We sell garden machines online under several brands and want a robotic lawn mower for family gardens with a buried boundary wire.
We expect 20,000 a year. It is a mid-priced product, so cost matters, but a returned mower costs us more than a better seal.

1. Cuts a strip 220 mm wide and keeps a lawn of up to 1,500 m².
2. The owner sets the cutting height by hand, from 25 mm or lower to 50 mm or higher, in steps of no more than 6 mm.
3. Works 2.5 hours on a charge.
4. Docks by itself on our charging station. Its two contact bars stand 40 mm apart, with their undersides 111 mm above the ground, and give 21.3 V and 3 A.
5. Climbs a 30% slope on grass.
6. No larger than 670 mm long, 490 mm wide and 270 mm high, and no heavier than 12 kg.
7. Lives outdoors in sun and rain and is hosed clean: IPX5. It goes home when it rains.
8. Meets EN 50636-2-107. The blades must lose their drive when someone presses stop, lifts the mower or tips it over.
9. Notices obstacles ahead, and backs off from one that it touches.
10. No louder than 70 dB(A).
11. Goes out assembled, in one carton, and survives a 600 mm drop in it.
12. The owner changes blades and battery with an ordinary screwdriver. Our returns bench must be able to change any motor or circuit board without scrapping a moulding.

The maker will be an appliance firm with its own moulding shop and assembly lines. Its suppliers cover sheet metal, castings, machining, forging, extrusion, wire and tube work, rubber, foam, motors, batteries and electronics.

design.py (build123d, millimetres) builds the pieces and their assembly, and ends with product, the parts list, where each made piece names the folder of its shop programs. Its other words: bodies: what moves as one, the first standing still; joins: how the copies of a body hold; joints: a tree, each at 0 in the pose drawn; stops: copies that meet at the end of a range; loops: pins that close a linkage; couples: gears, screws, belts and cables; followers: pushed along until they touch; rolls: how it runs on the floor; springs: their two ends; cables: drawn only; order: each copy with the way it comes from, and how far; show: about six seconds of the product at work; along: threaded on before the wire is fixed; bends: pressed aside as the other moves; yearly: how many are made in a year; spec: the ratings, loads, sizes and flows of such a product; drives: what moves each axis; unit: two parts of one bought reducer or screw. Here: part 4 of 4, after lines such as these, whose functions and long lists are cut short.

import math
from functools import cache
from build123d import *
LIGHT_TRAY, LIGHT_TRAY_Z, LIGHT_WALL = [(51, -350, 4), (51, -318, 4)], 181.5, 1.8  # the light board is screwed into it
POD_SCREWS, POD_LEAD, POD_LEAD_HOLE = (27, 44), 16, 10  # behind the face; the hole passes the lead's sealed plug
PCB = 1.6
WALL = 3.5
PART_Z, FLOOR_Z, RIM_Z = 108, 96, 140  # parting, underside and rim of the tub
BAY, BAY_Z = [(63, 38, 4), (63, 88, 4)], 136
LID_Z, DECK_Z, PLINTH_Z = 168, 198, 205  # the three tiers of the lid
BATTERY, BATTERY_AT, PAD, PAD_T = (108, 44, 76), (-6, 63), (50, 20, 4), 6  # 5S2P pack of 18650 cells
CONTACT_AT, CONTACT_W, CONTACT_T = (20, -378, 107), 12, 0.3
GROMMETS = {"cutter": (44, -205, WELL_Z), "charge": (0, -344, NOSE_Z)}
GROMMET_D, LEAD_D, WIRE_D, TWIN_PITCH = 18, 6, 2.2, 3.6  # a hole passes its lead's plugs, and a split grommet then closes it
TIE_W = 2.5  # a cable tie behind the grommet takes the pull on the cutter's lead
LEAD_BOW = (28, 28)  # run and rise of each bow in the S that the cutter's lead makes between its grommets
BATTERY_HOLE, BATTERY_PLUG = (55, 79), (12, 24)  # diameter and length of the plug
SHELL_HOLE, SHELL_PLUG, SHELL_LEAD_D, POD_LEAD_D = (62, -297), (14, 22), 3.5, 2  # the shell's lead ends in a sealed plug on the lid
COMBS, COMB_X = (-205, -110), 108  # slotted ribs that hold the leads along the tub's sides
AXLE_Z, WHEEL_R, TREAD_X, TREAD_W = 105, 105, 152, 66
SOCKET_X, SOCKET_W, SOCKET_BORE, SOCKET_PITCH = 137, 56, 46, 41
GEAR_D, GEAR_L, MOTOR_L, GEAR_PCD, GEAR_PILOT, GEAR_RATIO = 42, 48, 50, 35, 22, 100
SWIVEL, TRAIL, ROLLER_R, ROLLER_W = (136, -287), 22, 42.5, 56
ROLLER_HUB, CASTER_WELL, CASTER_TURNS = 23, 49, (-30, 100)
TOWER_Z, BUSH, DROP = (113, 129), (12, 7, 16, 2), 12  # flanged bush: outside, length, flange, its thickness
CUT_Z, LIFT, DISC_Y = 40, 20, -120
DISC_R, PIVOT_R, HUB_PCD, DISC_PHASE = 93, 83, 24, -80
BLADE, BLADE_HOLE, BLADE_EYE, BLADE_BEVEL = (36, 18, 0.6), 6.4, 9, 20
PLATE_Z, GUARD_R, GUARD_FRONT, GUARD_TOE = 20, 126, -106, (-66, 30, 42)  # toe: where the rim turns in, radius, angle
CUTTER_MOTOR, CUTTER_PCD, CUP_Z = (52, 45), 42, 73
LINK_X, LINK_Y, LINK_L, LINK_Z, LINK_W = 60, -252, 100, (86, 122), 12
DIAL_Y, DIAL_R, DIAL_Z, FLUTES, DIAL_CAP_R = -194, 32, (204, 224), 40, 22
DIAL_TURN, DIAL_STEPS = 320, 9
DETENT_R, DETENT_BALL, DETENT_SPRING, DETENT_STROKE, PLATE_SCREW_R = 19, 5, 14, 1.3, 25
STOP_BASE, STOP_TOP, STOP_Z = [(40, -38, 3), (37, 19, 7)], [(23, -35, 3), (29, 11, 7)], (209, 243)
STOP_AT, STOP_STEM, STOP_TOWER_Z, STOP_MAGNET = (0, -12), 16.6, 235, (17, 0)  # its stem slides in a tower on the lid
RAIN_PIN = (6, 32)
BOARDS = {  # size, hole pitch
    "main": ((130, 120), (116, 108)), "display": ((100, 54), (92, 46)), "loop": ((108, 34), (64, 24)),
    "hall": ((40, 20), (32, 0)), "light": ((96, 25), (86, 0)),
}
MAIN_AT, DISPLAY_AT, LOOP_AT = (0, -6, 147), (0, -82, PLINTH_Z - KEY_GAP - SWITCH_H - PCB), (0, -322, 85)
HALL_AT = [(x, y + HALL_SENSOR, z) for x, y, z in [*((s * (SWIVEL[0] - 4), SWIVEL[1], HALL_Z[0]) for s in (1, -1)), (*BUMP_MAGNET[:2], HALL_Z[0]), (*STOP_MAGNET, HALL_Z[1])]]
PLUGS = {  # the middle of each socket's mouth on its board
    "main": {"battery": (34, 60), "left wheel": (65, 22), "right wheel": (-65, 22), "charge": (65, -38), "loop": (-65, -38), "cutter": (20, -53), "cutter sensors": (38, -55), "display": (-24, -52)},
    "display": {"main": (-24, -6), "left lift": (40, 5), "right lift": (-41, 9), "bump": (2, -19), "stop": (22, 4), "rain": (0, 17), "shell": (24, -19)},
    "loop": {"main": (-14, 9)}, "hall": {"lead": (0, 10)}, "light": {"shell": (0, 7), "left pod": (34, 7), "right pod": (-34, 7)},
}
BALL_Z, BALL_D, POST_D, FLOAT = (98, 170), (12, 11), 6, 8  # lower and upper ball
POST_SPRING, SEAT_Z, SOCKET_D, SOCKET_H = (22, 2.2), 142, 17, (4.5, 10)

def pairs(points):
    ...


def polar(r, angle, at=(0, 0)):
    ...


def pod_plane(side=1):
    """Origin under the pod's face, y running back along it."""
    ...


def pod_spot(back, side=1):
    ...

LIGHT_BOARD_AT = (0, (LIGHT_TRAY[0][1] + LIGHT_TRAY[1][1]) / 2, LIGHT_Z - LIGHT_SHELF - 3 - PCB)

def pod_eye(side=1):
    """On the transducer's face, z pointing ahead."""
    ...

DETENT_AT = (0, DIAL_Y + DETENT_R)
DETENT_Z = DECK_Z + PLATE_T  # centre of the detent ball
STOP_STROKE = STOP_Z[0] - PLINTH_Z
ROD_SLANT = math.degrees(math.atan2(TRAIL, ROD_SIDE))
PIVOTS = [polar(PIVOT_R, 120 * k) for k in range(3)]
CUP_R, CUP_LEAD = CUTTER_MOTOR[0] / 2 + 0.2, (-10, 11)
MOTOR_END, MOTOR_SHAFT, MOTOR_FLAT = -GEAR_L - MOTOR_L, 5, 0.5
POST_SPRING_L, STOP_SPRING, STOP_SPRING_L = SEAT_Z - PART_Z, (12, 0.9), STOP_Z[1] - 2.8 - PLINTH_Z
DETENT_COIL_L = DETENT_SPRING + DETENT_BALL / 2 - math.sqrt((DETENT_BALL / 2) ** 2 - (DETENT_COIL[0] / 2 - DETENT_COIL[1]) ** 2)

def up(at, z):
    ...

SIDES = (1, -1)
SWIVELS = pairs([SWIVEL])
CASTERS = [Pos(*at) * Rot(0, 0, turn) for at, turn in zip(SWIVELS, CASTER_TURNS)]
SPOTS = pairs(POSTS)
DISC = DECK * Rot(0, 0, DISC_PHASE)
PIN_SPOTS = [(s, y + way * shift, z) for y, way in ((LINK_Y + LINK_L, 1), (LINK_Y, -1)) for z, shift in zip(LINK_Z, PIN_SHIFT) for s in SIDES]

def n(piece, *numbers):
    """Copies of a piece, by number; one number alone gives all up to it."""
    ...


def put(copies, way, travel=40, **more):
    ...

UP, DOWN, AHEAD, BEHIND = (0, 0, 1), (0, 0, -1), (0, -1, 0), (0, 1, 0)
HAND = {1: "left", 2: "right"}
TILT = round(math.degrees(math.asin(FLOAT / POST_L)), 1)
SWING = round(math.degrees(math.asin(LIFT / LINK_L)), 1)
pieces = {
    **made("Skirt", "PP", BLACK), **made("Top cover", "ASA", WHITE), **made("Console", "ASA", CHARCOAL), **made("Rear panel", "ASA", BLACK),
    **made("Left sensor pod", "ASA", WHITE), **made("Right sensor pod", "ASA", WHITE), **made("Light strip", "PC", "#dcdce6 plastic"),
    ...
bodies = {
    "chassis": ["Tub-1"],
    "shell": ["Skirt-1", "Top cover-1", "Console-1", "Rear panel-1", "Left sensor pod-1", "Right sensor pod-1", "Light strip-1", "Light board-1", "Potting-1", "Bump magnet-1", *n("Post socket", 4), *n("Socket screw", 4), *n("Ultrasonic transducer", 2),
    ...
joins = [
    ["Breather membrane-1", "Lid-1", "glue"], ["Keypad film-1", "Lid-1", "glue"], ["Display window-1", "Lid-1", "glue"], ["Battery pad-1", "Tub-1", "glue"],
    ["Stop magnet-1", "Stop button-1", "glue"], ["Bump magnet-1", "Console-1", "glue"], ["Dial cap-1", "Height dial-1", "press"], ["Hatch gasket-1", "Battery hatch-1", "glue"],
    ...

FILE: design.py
joints = [
    {"name": "height dial", "type": "hinge", "on": "chassis", "moves": "dial", "at": [0, DIAL_Y, DECK_Z], "axis": DOWN, "range": [-DIAL_TURN / 2, DIAL_TURN / 2], "holds_by": ["Detent ball-1", "Height dial-1"]},
    {"name": "detent", "type": "slide", "on": "chassis", "moves": "detent", "at": [*DETENT_AT, DETENT_Z], "axis": UP, "range": [-DETENT_STROKE - 0.1, 0]},
    {"name": "deck lift", "type": "hinge", "on": "chassis", "moves": "upper link", "at": [0, LINK_Y, LINK_Z[1]], "axis": [1, 0, 0], "range": [-SWING, SWING]},
    {"name": "deck level", "type": "hinge", "on": "upper link", "moves": "deck", "at": [0, LINK_Y + LINK_L, LINK_Z[1]], "axis": [1, 0, 0]},
    {"name": "lower link", "type": "hinge", "on": "chassis", "moves": "lower link", "at": [0, LINK_Y, LINK_Z[0]], "axis": [1, 0, 0]},
    {"name": "cutting disc", "type": "hinge", "on": "deck", "moves": "disc", "at": [0, DISC_Y, CUT_Z + PLATE_Z + WALL + 20], "axis": UP},
    *[{"name": f"blade {k + 1}", "type": "hinge", "on": "disc", "moves": f"blade {k + 1}", "at": list((DISC * up(at, BLADE[2] / 2)).position), "axis": UP} for k, at in enumerate(PIVOTS)],
    {"name": "stop button", "type": "slide", "on": "chassis", "moves": "stop button", "at": [*STOP_AT, (STOP_Z[0] + STOP_TOWER_Z) / 2], "axis": DOWN, "range": [0, STOP_STROKE]},
    # All four posts lean alike, and the first one's range stands for them. A bump from ahead ends it on the buffers, which at full speed keep the skirt 3 mm off the tyres
    *[{"name": "shell float" if k == 1 else f"post {k}", "type": "ball", "on": "chassis", "moves": f"post {k}", "at": [*at[:2], BALL_Z[0]], "axis": UP, **({"range": [-TILT, TILT]} if k == 1 else {})} for k, at in enumerate(SPOTS, 1)],
    {"name": "shell socket", "type": "ball", "on": "post 1", "moves": "shell", "at": [*SPOTS[0][:2], BALL_Z[1]], "axis": UP},
]
order = [put("Tub-1", UP), put(n("Caster bush", 2), DOWN, 30), put(n("Caster bush", 3, 4), UP, 30), put("Battery socket-1", UP, 30)]
for k, side in enumerate(SIDES, 1):
    hand, out, inward = HAND[k], (side, 0, 0), (-side, 0, 0)
    roller_axis, axle_end = ((*polar(s, CASTER_TURNS[k - 1]), 0) for s in SIDES)
    halves, pin_way = n("Roller half", 2 * k - 1, 2 * k), (*polar(-1, CASTER_TURNS[k - 1] + ROD_SLANT), 0)
    bodies[f"{hand} wheel"] = [f"{piece}-{k}" for piece in ("Reducer output", "Axle bearing inner ring", "Wheel hub", "Wheel core", "Tread", "Wheel cap", "Wheel washer", "Wheel nut")]
    bodies[f"{hand} rotor"] = [f"Wheel motor rotor-{k}", f"Reducer sun gear-{k}"]
    bodies[f"{hand} caster"] = [f"{piece}-{k}" for piece in ("Caster stem", "Caster collar", "Collar pin", "Drop pin", "Lift magnet", "Roller washer", "Axle cap")]
    bodies[f"{hand} roller"] = halves
    joins += [
        [f"Axle bearing outer ring-{k}", f"Drive flange-{k}", "press"], [f"Axle bearing inner ring-{k}", f"Reducer output-{k}", "press"], [f"Shaft seal-{k}", f"Drive flange-{k}", "press"],
        [f"Tread-{k}", f"Wheel core-{k}", "overmould"], [f"Wheel cap-{k}", f"Wheel core-{k}", "snap"], [*halves, "weld"],
        [f"Reducer sun gear-{k}", f"Wheel motor rotor-{k}", "glue"], *[[f"{piece}-{k}", f"Caster stem-{k}", "press"] for piece in ("Axle cap", "Roller washer", "Collar pin", "Drop pin")],
        [f"Collar pin-{k}", f"Caster collar-{k}", "press"], [f"Lift magnet-{k}", f"Caster stem-{k}", "glue"],
    ]
    joints += [
        {"name": f"{hand} wheel", "type": "hinge", "on": "chassis", "moves": f"{hand} wheel", "at": [side * SOCKET_X, 0, AXLE_Z], "axis": [1, 0, 0]},
        {"name": f"{hand} rotor", "type": "hinge", "on": "chassis", "moves": f"{hand} rotor", "at": [side * (SOCKET_X - GEAR_L - MOTOR_L / 2), 0, AXLE_Z], "axis": [1, 0, 0]},
        {"name": f"{hand} caster", "type": "turn-slide", "on": "chassis", "moves": f"{hand} caster", "at": [*SWIVELS[k - 1], sum(TOWER_Z) / 2], "axis": UP, "range": {"slide": [-DROP, 0], "turn": [-180, 180]}, "holds_by": "load", "lifted": True},  # it swivels endlessly
        {"name": f"{hand} roller", "type": "hinge", "on": f"{hand} caster", "moves": f"{hand} roller", "at": list((CASTERS[k - 1] * Pos(0, TRAIL, ROLLER_R)).position), "axis": roller_axis},
    ]
    order += [
        {"group": f"{hand} drive", "steps": [
            put(f"Drive flange-{k}", out), put([f"Axle bearing outer ring-{k}", f"Axle bearing inner ring-{k}"], out, 20), put(n("Screw O-ring", 4 * k - 3, 4 * k), inward, 15),
            put([f"Reducer {part}-{k}" for part in ("housing", "sun gear", "output")], inward, 100), put(n("Reducer screw", 4 * k - 3, 4 * k), out, 25),  # a tube round the shaft backs the bearing's inner ring
            put(f"Shaft seal-{k}", out, 75),  # greased, over a tapered sleeve that covers the shaft's thread, flats and step
            put([f"Wheel motor stator-{k}", f"Wheel motor rotor-{k}"], inward, 20), put(n("Motor tie bolt", 4 * k - 3, 4 * k), inward, 60), put(f"Flange O-ring-{k}", inward, 110)]},
        put(f"@{hand} drive", out, 120), put(n("Flange screw", 4 * k - 3, 4 * k), out, 25),
        {"group": f"{hand} roller", "steps": [put(halves[0], roller_axis), put(halves[1], axle_end)]},
        {"group": f"{hand} caster", "steps": [put(f"Caster stem-{k}", UP), put(f"Caster collar-{k}", UP, 60), put(f"Collar pin-{k}", pin_way, 20), put(f"Roller washer-{k}", axle_end, 70), put(f"@{hand} roller", axle_end, 70), put(f"Axle cap-{k}", axle_end, 15)]},
    ]
order += [
    put(n("Shell post", 4), DOWN, 90), put(n("Post base", 4), DOWN), put(n("Post base screw", 8), DOWN, 20), put(n("Post spring", 4), UP, 80), put(n("Spring seat", 4), UP, 50),
    *[put(f"Post clip-{k}", (math.copysign(1, at[0]), 0, 0), 15) for k, at in enumerate(SPOTS, 1)], put(n("Bellows", 4), UP, 80), put(n("Post ball", 4), UP, 15),
    {"group": "deck", "steps": [
        put("Deck guard-1", UP),
        {"group": "cutter motor", "steps": [
            put("Motor plate-1", UP), put(["Cutter motor stator-1", "Cutter motor rotor-1"], UP, 30), put(n("Cutter motor screw", 4), DOWN, 25), put("Motor O-ring-1", UP, 60),
            {"put": ["Hub key-1"], "path": [[*polar(3, DISC_PHASE), 0], [0, 0, -30]]}, put("Disc hub-1", DOWN, 30), put("Hub nut-1", DOWN, 15)]},
        put("@cutter motor", DOWN, 70), put(n("Motor plate screw", 4), DOWN, 25), put("Grommet-2", UP, 20),
        *[{"put": [f"Deck link-{k}"], "path": [[0, -120, 0]]} for k in (1, 2)],
        *[put(f"Link pin-{k}", (s, 0, 0), 30) for k, (s, _, _) in enumerate(PIN_SPOTS[:4], 1)], put(n("Link clip", 4), UP, 14), put(n("Hinge bracket", 2), AHEAD),
        *[put(f"Link pin-{k}", (s, 0, 0), 30) for k, (s, _, _) in enumerate(PIN_SPOTS[4:], 5)], put(n("Link clip", 5, 8), UP, 14),
        {"put": ["Height cam-1"], "path": [[0, 0, -4], [0, 10, 0], [0, 0, 60]]}]},
    put("@deck", DOWN, 180), put(n("Bracket screw", 4), DOWN, 25), put("Chimney O-ring-1", UP, 35), put("Cam clip-1", (-1, 0, 0), 25), put("Grommet-1", UP, 20), {"put": ["Cable tie-1"], "in_place": "tied"},
    put("@left caster", DOWN, 70), put("@right caster", DOWN, 70), *[put(f"Drop pin-{k}", (*polar(-1, turn + ROD_SLANT), 0), 20) for k, turn in enumerate(CASTER_TURNS, 1)],
    put(n("Lift magnet", 2), UP, 15), put(n("Tower cap", 2), UP, 45),
    {"group": "front cover", "steps": [put("Front cover-1", UP), put(n("Charge contact", 2), UP, 20), put(n("Contact screw", 2), UP, 20)]},
    put("@front cover", DOWN, 60), put(n("Front cover screw", 4), DOWN, 25), put("Twin grommet-1", UP, 30),
    put("Loop board-1", UP, 70), put(n("Loop board screw", 4), UP, 20), put("Main board-1", UP), put(n("Main board screw", 4), UP, 20),
    {"group": "stop button", "steps": [put("Stop button-1", UP), put("Stop magnet-1", DOWN, 15)]},
    {"group": "lid", "steps": [
        put("Lid-1", UP), put("Cord seal-1", DOWN, 10), put("Shell socket-1", DOWN, 30), put(n("Bump buffer", 2), UP, 25), put("Breather membrane-1", UP, 10), put(n("Rain electrode", 2), UP, 20), put("Display window-1", UP, 10), put("Keypad film-1", UP, 10),
        put("Display board-1", DOWN, 70), put(n("Display board screw", 4), DOWN, 20), put(n("Hall board", 4), DOWN, 70), put(n("Hall board screw", 8), DOWN, 20),
        put("Stop spring-1", UP), put("@stop button", UP, 45), put("Stop pin-1", BEHIND, 25), put("Dial plate-1", UP, 15), put(n("Dial plate screw", 2), UP, 20)]},
    put("@lid", UP, 90), put(n("Lid screw", 12), UP, 25), put("Detent spring-1", UP, 25), put("Detent ball-1", UP, 15), put("Height dial-1", UP, 25), put("Dial screw-1", UP, 30), put("Dial cap-1", UP, 10),
    put("Battery pad-1", DOWN, 90), put("Battery plug-1", DOWN, 90), put("Battery-1", DOWN, 90),
    {"group": "hatch", "steps": [put("Battery hatch-1", UP), put("Hatch gasket-1", UP, 10)]}, put("@hatch", DOWN), put(n("Hatch screw", 4), DOWN, 25),
]
for k, side in enumerate(SIDES, 1):
    out = (side, 0, 0)
    order += [
        {"group": f"{HAND[k]} wheel", "steps": [put(f"Wheel core-{k}", out), put(f"Tread-{k}", out, 70)]},
        put(f"Wheel hub-{k}", out, 50), put(f"@{HAND[k]} wheel", out, 70), put(f"Wheel washer-{k}", out, 25), put(f"Wheel nut-{k}", out, 25), put(f"Wheel cap-{k}", out, 25),
        {"group": f"{HAND[k]} pod", "steps": [put(f"{HAND[k].title()} sensor pod-1", UP), {"put": [f"Ultrasonic transducer-{k}"], "path": [list(pod_plane(side).y_dir * 4), [0, 0, -50]]}]},
    ]
order += [
    {"group": "light", "steps": [
        put("Light strip-1", UP), {"group": "potted board", "steps": [put("Light board-1", UP), {"put": ["Potting-1"], "in_place": "poured"}]},
        put("@potted board", DOWN, 30), put(n("Light board screw", 2), DOWN, 25)]},
    {"group": "console", "steps": [put("Console-1", UP), put("Bump magnet-1", DOWN, 15), {"put": ["@light"], "path": [[0, 6, 0], [0, 0, -40]]}, put(n("Light screw", 2), DOWN, 25)]},
    {"group": "shell", "steps": [
        put("Top cover-1", UP), put("@console", UP, 70), put(n("Console screw", 6), DOWN, 20), put("@left pod", UP, 50), put("@right pod", UP, 50), put(n("Pod screw", 4), DOWN, 25),
        put("Skirt-1", DOWN, 140), put(n("Cover screw", 8), DOWN, 25), put("Rear panel-1", BEHIND, 70), put(n("Panel screw", 4), DOWN, 25), put(n("Post socket", 4), DOWN, 25), put(n("Socket screw", 4), DOWN, 25)]},
    put("Shell plug-1", UP, 20), put("@shell", UP, 210),
    {"group": "disc", "steps": [put("Cutting disc-1", UP), put(n("Blade insert", 3), DOWN, 15), put(n("Blade", 3), DOWN, 15), put(n("Blade screw", 3), DOWN, 15)]},
    put("@disc", DOWN, 30), put(n("Disc screw", 3), DOWN, 20),
]


def lead(d, points, finish="black rubber"):
    """A cable through points (x, y, z); a point may begin with its body and end with its direction."""
    spots = [p if isinstance(p[0], str) else ("chassis", *p) for p in points]
    through = []
    for before, (body, x, y, z, *way), after in zip(spots[:1] + spots, spots, spots[1:] + spots[-1:]):
        here = Vector(x, y, z)
        run = Vector(way[0]) if way else sum(((b - a).normalized() for a, b in ((Vector(before[1:4]), here), (here, Vector(after[1:4]))) if a != b), Vector())
        through.append([body, [x, y, z], [round(v, 3) for v in run.normalized()]])
    return {"d": d, "finish": finish, "through": through}


def plug(name, socket, way):
    """Where a lead meets a socket; sockets stand on the main and loop boards, and hang under the others."""
    (x, y, z), (u, v) = {"main": MAIN_AT, "display": DISPLAY_AT, "loop": LOOP_AT, "light": LIGHT_BOARD_AT}[name], PLUGS[name][socket]
    return ("shell" if name == "light" else "chassis", x + u, y + v, z + PCB + 3.4 if name in ("main", "loop") else z - 4, way)


def hall_plug(k):
    x, y, z = HALL_AT[k]
    return (x, y + PLUGS["hall"]["lead"][1], z + PCB + 2, BEHIND)


def through_grommet(name, x=0):
    at = GROMMETS[name]
    return [(at[0] + x, at[1], at[2] + z, UP) for z in (-2, WALL + 1.5 + TIE_W * (name == "cutter"))]


def cutter_slack():
    """From the motor up through its cup, and in an S to the tub: 148 mm lie between the two grommets, and take the deck's lift."""
    motor, cup = (Vector(CUP_LEAD[0], DISC_Y + CUP_LEAD[1], CUT_Z + z) for z in (PLATE_Z + WALL + CUTTER_MOTOR[1], CUP_Z + WALL + 1.5))
    tub = Vector(through_grommet("cutter")[0][:3])
    way = Vector(tub.X - cup.X, tub.Y - cup.Y).normalized()
    bow = way * LEAD_BOW[0] + Vector(UP) * LEAD_BOW[1]
    return [("deck", *motor, UP), ("deck", *cup, UP), ("deck", *(cup + bow), tuple(way)), (*(tub - bow), tuple(way))]


RIBBON = [plug("main", "display", UP)[1:], (-24, -46, 166, BEHIND), (-24, 5, 166, BEHIND), (-24, 11, 172, UP), (-24, 5, 178, AHEAD), (-24, -78, 178, AHEAD), plug("display", "main", UP)[1:]]  # folded, so that the lid lifts 150 mm


def out_of_resin(socket):
    body, x, y, z, way = plug("light", socket, DOWN)
    return [(body, x, y, z, way), (body, x, y, LIGHT_TRAY_Z + 0.5, way)]


def pod_lead(s):
    eye, hole_at = pod_eye(s), pod_spot(POD_LEAD, s)
    return [*out_of_resin("left pod" if s > 0 else "right pod"), ("shell", s * 42, -327, 175, (s, 0, 0)), ("shell", s * 72, -329, 184), ("shell", s * 104, -327, 194, (s, 0, 0)), ("shell", s * 124, -326, 182), ("shell", s * 131, -326, 174, (s, 0, 0)),
            ("shell", *hole_at, 182, UP), ("shell", *hole_at, 191, UP), ("shell", *eye.from_local_coords((0, 0, -10)), tuple(eye.z_dir))]


def wheel_lead(s, hand):
    """It leaves the motor's rear face along the axle, so that it passes the socket ahead of the motor."""
    x, z = SOCKET_X + MOTOR_END, AXLE_Z + 5
    return [(s * x, 0, z, (-s, 0, 0)), (s * (x - 16), -2, z + 15.7, UP), (s * x, -5, 141.5, (s, 0, 0)), (s * 85, -14, 142, (s, 0, 0)), (s * 102, 2, 147, BEHIND), (s * 85, 16, 152, (-s, 0, 0)), plug("main", f"{hand} wheel", (-s, 0, 0))]


# Rails, all on the main board
#   VBAT  20 V, 5.5 A at rated load and held to 10 A by the processor: the pack, through its plug in the bay and fuse F1. Switched off, it feeds nothing.
#   DOCK  21.3 V, 3 A by the charge leads and fuse F2: it charges the pack through a diode, switch Q2 and a shunt, and the processor ends the charge at 21 V and 0.25 A.
#   VSYS  20 V, 0.5 A: VBAT through the power switch, which the power key closes and the processor holds, or the dock, so that a flat mower wakes and charges.
#   VM    20 V: VBAT through the stop switch Q1. The stop button, both casters hanging for 0.4 s, or a missing shell open it without the processor, and a latch keeps it open until the start key is pressed. The processor opens it too, when the inertial sensor reads 25 degrees of tilt.
#   +12V  0.1 A for the gate drivers; +5V 1 A from a step-down converter for Hall encoders and comparators; +3V3 0.5 A for logic, radio and sensors; all from VSYS.
#   SHELL_V  20 V, 0.2 A: VSYS through a resettable fuse, for the light board, which has a converter of its own.
# Loads and inputs
#   wheel motors, 1.2 A and 2.5 A at peak: a three-phase bridge each; phases and Hall encoder share the wheel lead; they brake electrically
#   cutter motor, 2.8 A and 7 A at peak: the third bridge, by the cutter lead, with one plug for the phases and one for Hall encoder and thermistor; it brakes electrically
#   stop button, two lift sensors, bump sensor: Hall boards, by their leads to the display board and on by the ribbon
#   rain electrodes, keys and display: display board and ribbon; boundary coils: loop board and loop lead; inertial sensor, three axes of acceleration and three of turning: on the main board
#   light strip and both ultrasonic transducers: shell lead to the light board, pod leads from there, each with a sealed plug under its pod; there is no fan
cables = [
    lead(4, [(BATTERY_AT[0] + BATTERY[0] / 2, 61, 124, (1, 0, 0)), (59, 61, 111, DOWN), (59, 60, 76, DOWN), (56, 71, 64, BEHIND), (55, 82, 76, UP), (*BATTERY_HOLE, BAY_Z - BATTERY_PLUG[1], UP)], "red rubber"),  # long enough to lift the pack out
    lead(4, [(*BATTERY_HOLE, BAY_Z + WALL + 8, UP), (44.5, 78, 159, (-1, 0, 0)), (34, 67, 154), plug("main", "battery", AHEAD)], "red rubber"),

    *[lead(5, wheel_lead(s, HAND[k])) for k, s in enumerate(SIDES, 1)],
    lead(LEAD_D, [*cutter_slack(), *through_grommet("cutter"), (43, -184, 184, BEHIND), (39, -122, 168, BEHIND), (28, -79, 172, (-0.4, 1, 0)), plug("main", "cutter", DOWN)]),
    lead(3, [(31, -87, 171, BEHIND), (35, -72, 167), plug("main", "cutter sensors", DOWN)]),
    *[lead(WIRE_D, [(s * CONTACT_AT[0], CONTACT_AT[1] + 3, CONTACT_AT[2] + 1.4, BEHIND), (s * 17, -368.5, 101, DOWN), (s * 9, -368, 76), (s * TWIN_PITCH / 2, -354, 66, BEHIND), *through_grommet("charge", s * TWIN_PITCH / 2), (6 + s * 1.8, -343, 98),
                    (45, -322, 115 + s * 1.2), (92, -262, 116 + s * 1.2), *((COMB_X, y, 114 + s * 1.2, BEHIND) for y in COMBS), (104, -66, 136 + s * 1.2), (84, -44 + s * 2, 152, (-1, 0, 0)),
                    (BOARDS["main"][0][0] / 2 - 9, MAIN_AT[1] + PLUGS["main"]["charge"][1] + s * 2, 152, (-1, 0, 0))], colour) for s, colour in ((1, "red rubber"), (-1, "black rubber"))],
    lead(3.5, [plug("loop", "main", UP), (-24, -308, 110), (-92, -262, 117), *((-COMB_X, y, 114, BEHIND) for y in COMBS), (-104, -66, 136), (-84, -44, 152, (1, 0, 0)), plug("main", "loop", (1, 0, 0))], "grey rubber"),
    *[lead(1.2, [(x + u, *rest) for x, *rest in RIBBON], "grey rubber") for u in range(-10, 11, 4)],
    lead(3.5, [hall_plug(0), (118, -250, 151), (96, -205, 151), (90, -130, 151), (62, -100, 164), plug("display", "left lift", UP)], "grey rubber"),
    lead(3.5, [hall_plug(1), (-118, -250, 151), (-96, -205, 151), (-90, -130, 151), (-62, -96, 164), plug("display", "right lift", UP)], "grey rubber"),
    lead(3.5, [hall_plug(2), (4, -275, 156), (16, -245, 168), (22, -194, 174), (15, -165, 177, (-0.25, 1, 0)), (4, -114, 177, (-0.2, 1, 0)), plug("display", "bump", UP)], "grey rubber"),
    lead(3.5, [hall_plug(3), (19, 25, 183, DOWN), (20, 15, 174, AHEAD), (12, -45, 174), plug("display", "stop", UP)], "grey rubber"),
    *[lead(1.4, [(x, y, PLINTH_Z - 12, DOWN), (x - 4, y - 10, 180), (x / 3 - 4, -50, 178), plug("display", "rain", UP)]) for x, y in pairs([RAIN_PIN])],
    lead(SHELL_LEAD_D, [plug("display", "shell", DOWN), (42, -118, 176), (56, -165, 174), (58, -210, 171), (34, -240, 169), (28, -262, 154), (36, -284, 145), (51, -295, 145), (*SHELL_HOLE, LID_Z - WALL - 8, UP)]),
    lead(SHELL_LEAD_D, [(*SHELL_HOLE, LID_Z + SHELL_PLUG[1], UP), (73, -299, 201, (1, 0, 0)), (84, -308, 190), (82, -326, 177), (66, -343, 172, (-1, 0, 0)),
                        ("shell", 30, -340, 171.5), ("shell", 11, -327, 171.5, (-1, 0, 0)), *((*at[:4], UP) for at in out_of_resin("shell")[::-1])]),  # with a loop, to lift the shell and unplug it through its well
    *[lead(POD_LEAD_D, pod_lead(s)) for s in SIDES],
]


def mow(place, path, seconds, bump=None, swing=None):
    move = {"roll": place, "cutting disc": 4 * path, **{f"{hand} roller": round(math.degrees(path / ROLLER_R)) for hand in HAND.values()}}
    if bump is not None:
        move |= {"shell float.lean": bump, "shell float.tilt": 0}
    if swing is not None:
        move |= {f"{hand} caster.turn": -side * swing - turn for hand, side, turn in zip(HAND.values(), SIDES, CASTER_TURNS)}
    return {"move": move, "seconds": seconds, "steady": bump is None}


product = {
    "name": "Robotic lawn mower",
    "yearly": 20000,
    "pieces": pieces,
    "bodies": bodies,
    "joins": joins,
    "joints": joints,
    "loops": [
        {"between": ["lower link", "deck"], "at": [0, LINK_Y + LINK_L, LINK_Z[0]], "axis": [1, 0, 0]},
        *[{"between": [f"post {k}", "shell"], "type": "ball", "at": [*at[:2], BALL_Z[1]], "axis": UP} for k, at in enumerate(SPOTS[1:], 2)],
    ],
    "couples": [
        *[{"follows": f"{hand} rotor", "drive": f"{hand} wheel", "ratio": GEAR_RATIO, "between": [f"Reducer sun gear-{k}", f"Reducer output-{k}"], "unit": True} for k, hand in HAND.items()],
        {"follows": "deck lift", "drive": "height dial", "ratio": 2 * SWING / DIAL_TURN, "between": ["Deck link-2", "Height cam-1"]},  # a one-sided cam: its weight keeps the deck's finger on the ramp, and it can ride up off it
    ],
    "followers": [{"joint": "detent", "between": ["Detent ball-1", "Height dial-1"], "toward": 1}],
    "stops": [
        *[{"joint": "height dial", "at": s * DIAL_TURN / 2, "between": ["Height dial-1", "Dial plate-1"]} for s in SIDES],
        {"joint": "stop button", "at": 0, "between": ["Stop pin-1", "Lid-1"]}, {"joint": "stop button", "at": STOP_STROKE, "between": ["Stop button-1", "Lid-1"]},
        {"joint": "shell float.lean", "at": TILT, "between": ["Top cover-1", "Bump buffer-1"]},
    ],
    "springs": [
        {"copy": "Stop spring-1", "from": ["chassis", [*STOP_AT, PLINTH_Z]], "to": ["stop button", [*STOP_AT, PLINTH_Z + STOP_SPRING_L]]},
        {"copy": "Detent spring-1", "from": ["chassis", [*DETENT_AT, DETENT_Z - DETENT_BALL / 2 - DETENT_SPRING]], "to": ["detent", [*DETENT_AT, DETENT_Z - DETENT_BALL / 2 - DETENT_SPRING + DETENT_COIL_L]]},
        *[{"copy": f"Post spring-{k}", "from": ["chassis", [*at[:2], PART_Z]], "to": [f"post {k}", [*at[:2], SEAT_Z]]} for k, at in enumerate(SPOTS, 1)],
    ],
    "bends": [*([copy, "Tub-1"] for copy in n("Bellows", 4)), *([copy, "Top cover-1"] for copy in n("Bump buffer", 2))],
    "drives": [
        *[{"joint": f"{hand} wheel", "by": [f"Wheel motor stator-{k}", f"Wheel motor rotor-{k}"], "rated": 3.5, "peak": 7, "speed": 195} for k, hand in HAND.items()],
        {"joint": "cutting disc", "by": ["Cutter motor stator-1", "Cutter motor rotor-1"], "rated": 0.15, "peak": 0.4, "speed": 16800},
    ],
    "rolls": {"along": AHEAD, "wheels": [["left wheel", "Tread-1"], ["right wheel", "Tread-2"]]},
    "cables": cables,
    "order": order,
    "show": [
        {"move": {"height dial": -DIAL_TURN / 2}, "seconds": 0.8},
        mow(60, 60, 0.4, swing=0),
        mow(500, 500, 1.9),
        mow(500 + FLOAT, 500 + FLOAT, 0.3, bump=TILT),
        mow(460, 556, 0.6, bump=0, swing=180),
        mow(250, 766, 1),
        {"move": {"stop button": STOP_STROKE}, "seconds": 0.3},
        {"move": {"stop button": 0, "height dial": DIAL_TURN / 2}, "seconds": 1.2},
    ],
    "spec": {"size": [440, 602, 245], "grams": 10600, "volts": 20, "watts": 36, "ip": 5, "run_hours": 2.5, "use": "outdoor", "rpm": 2800},
}
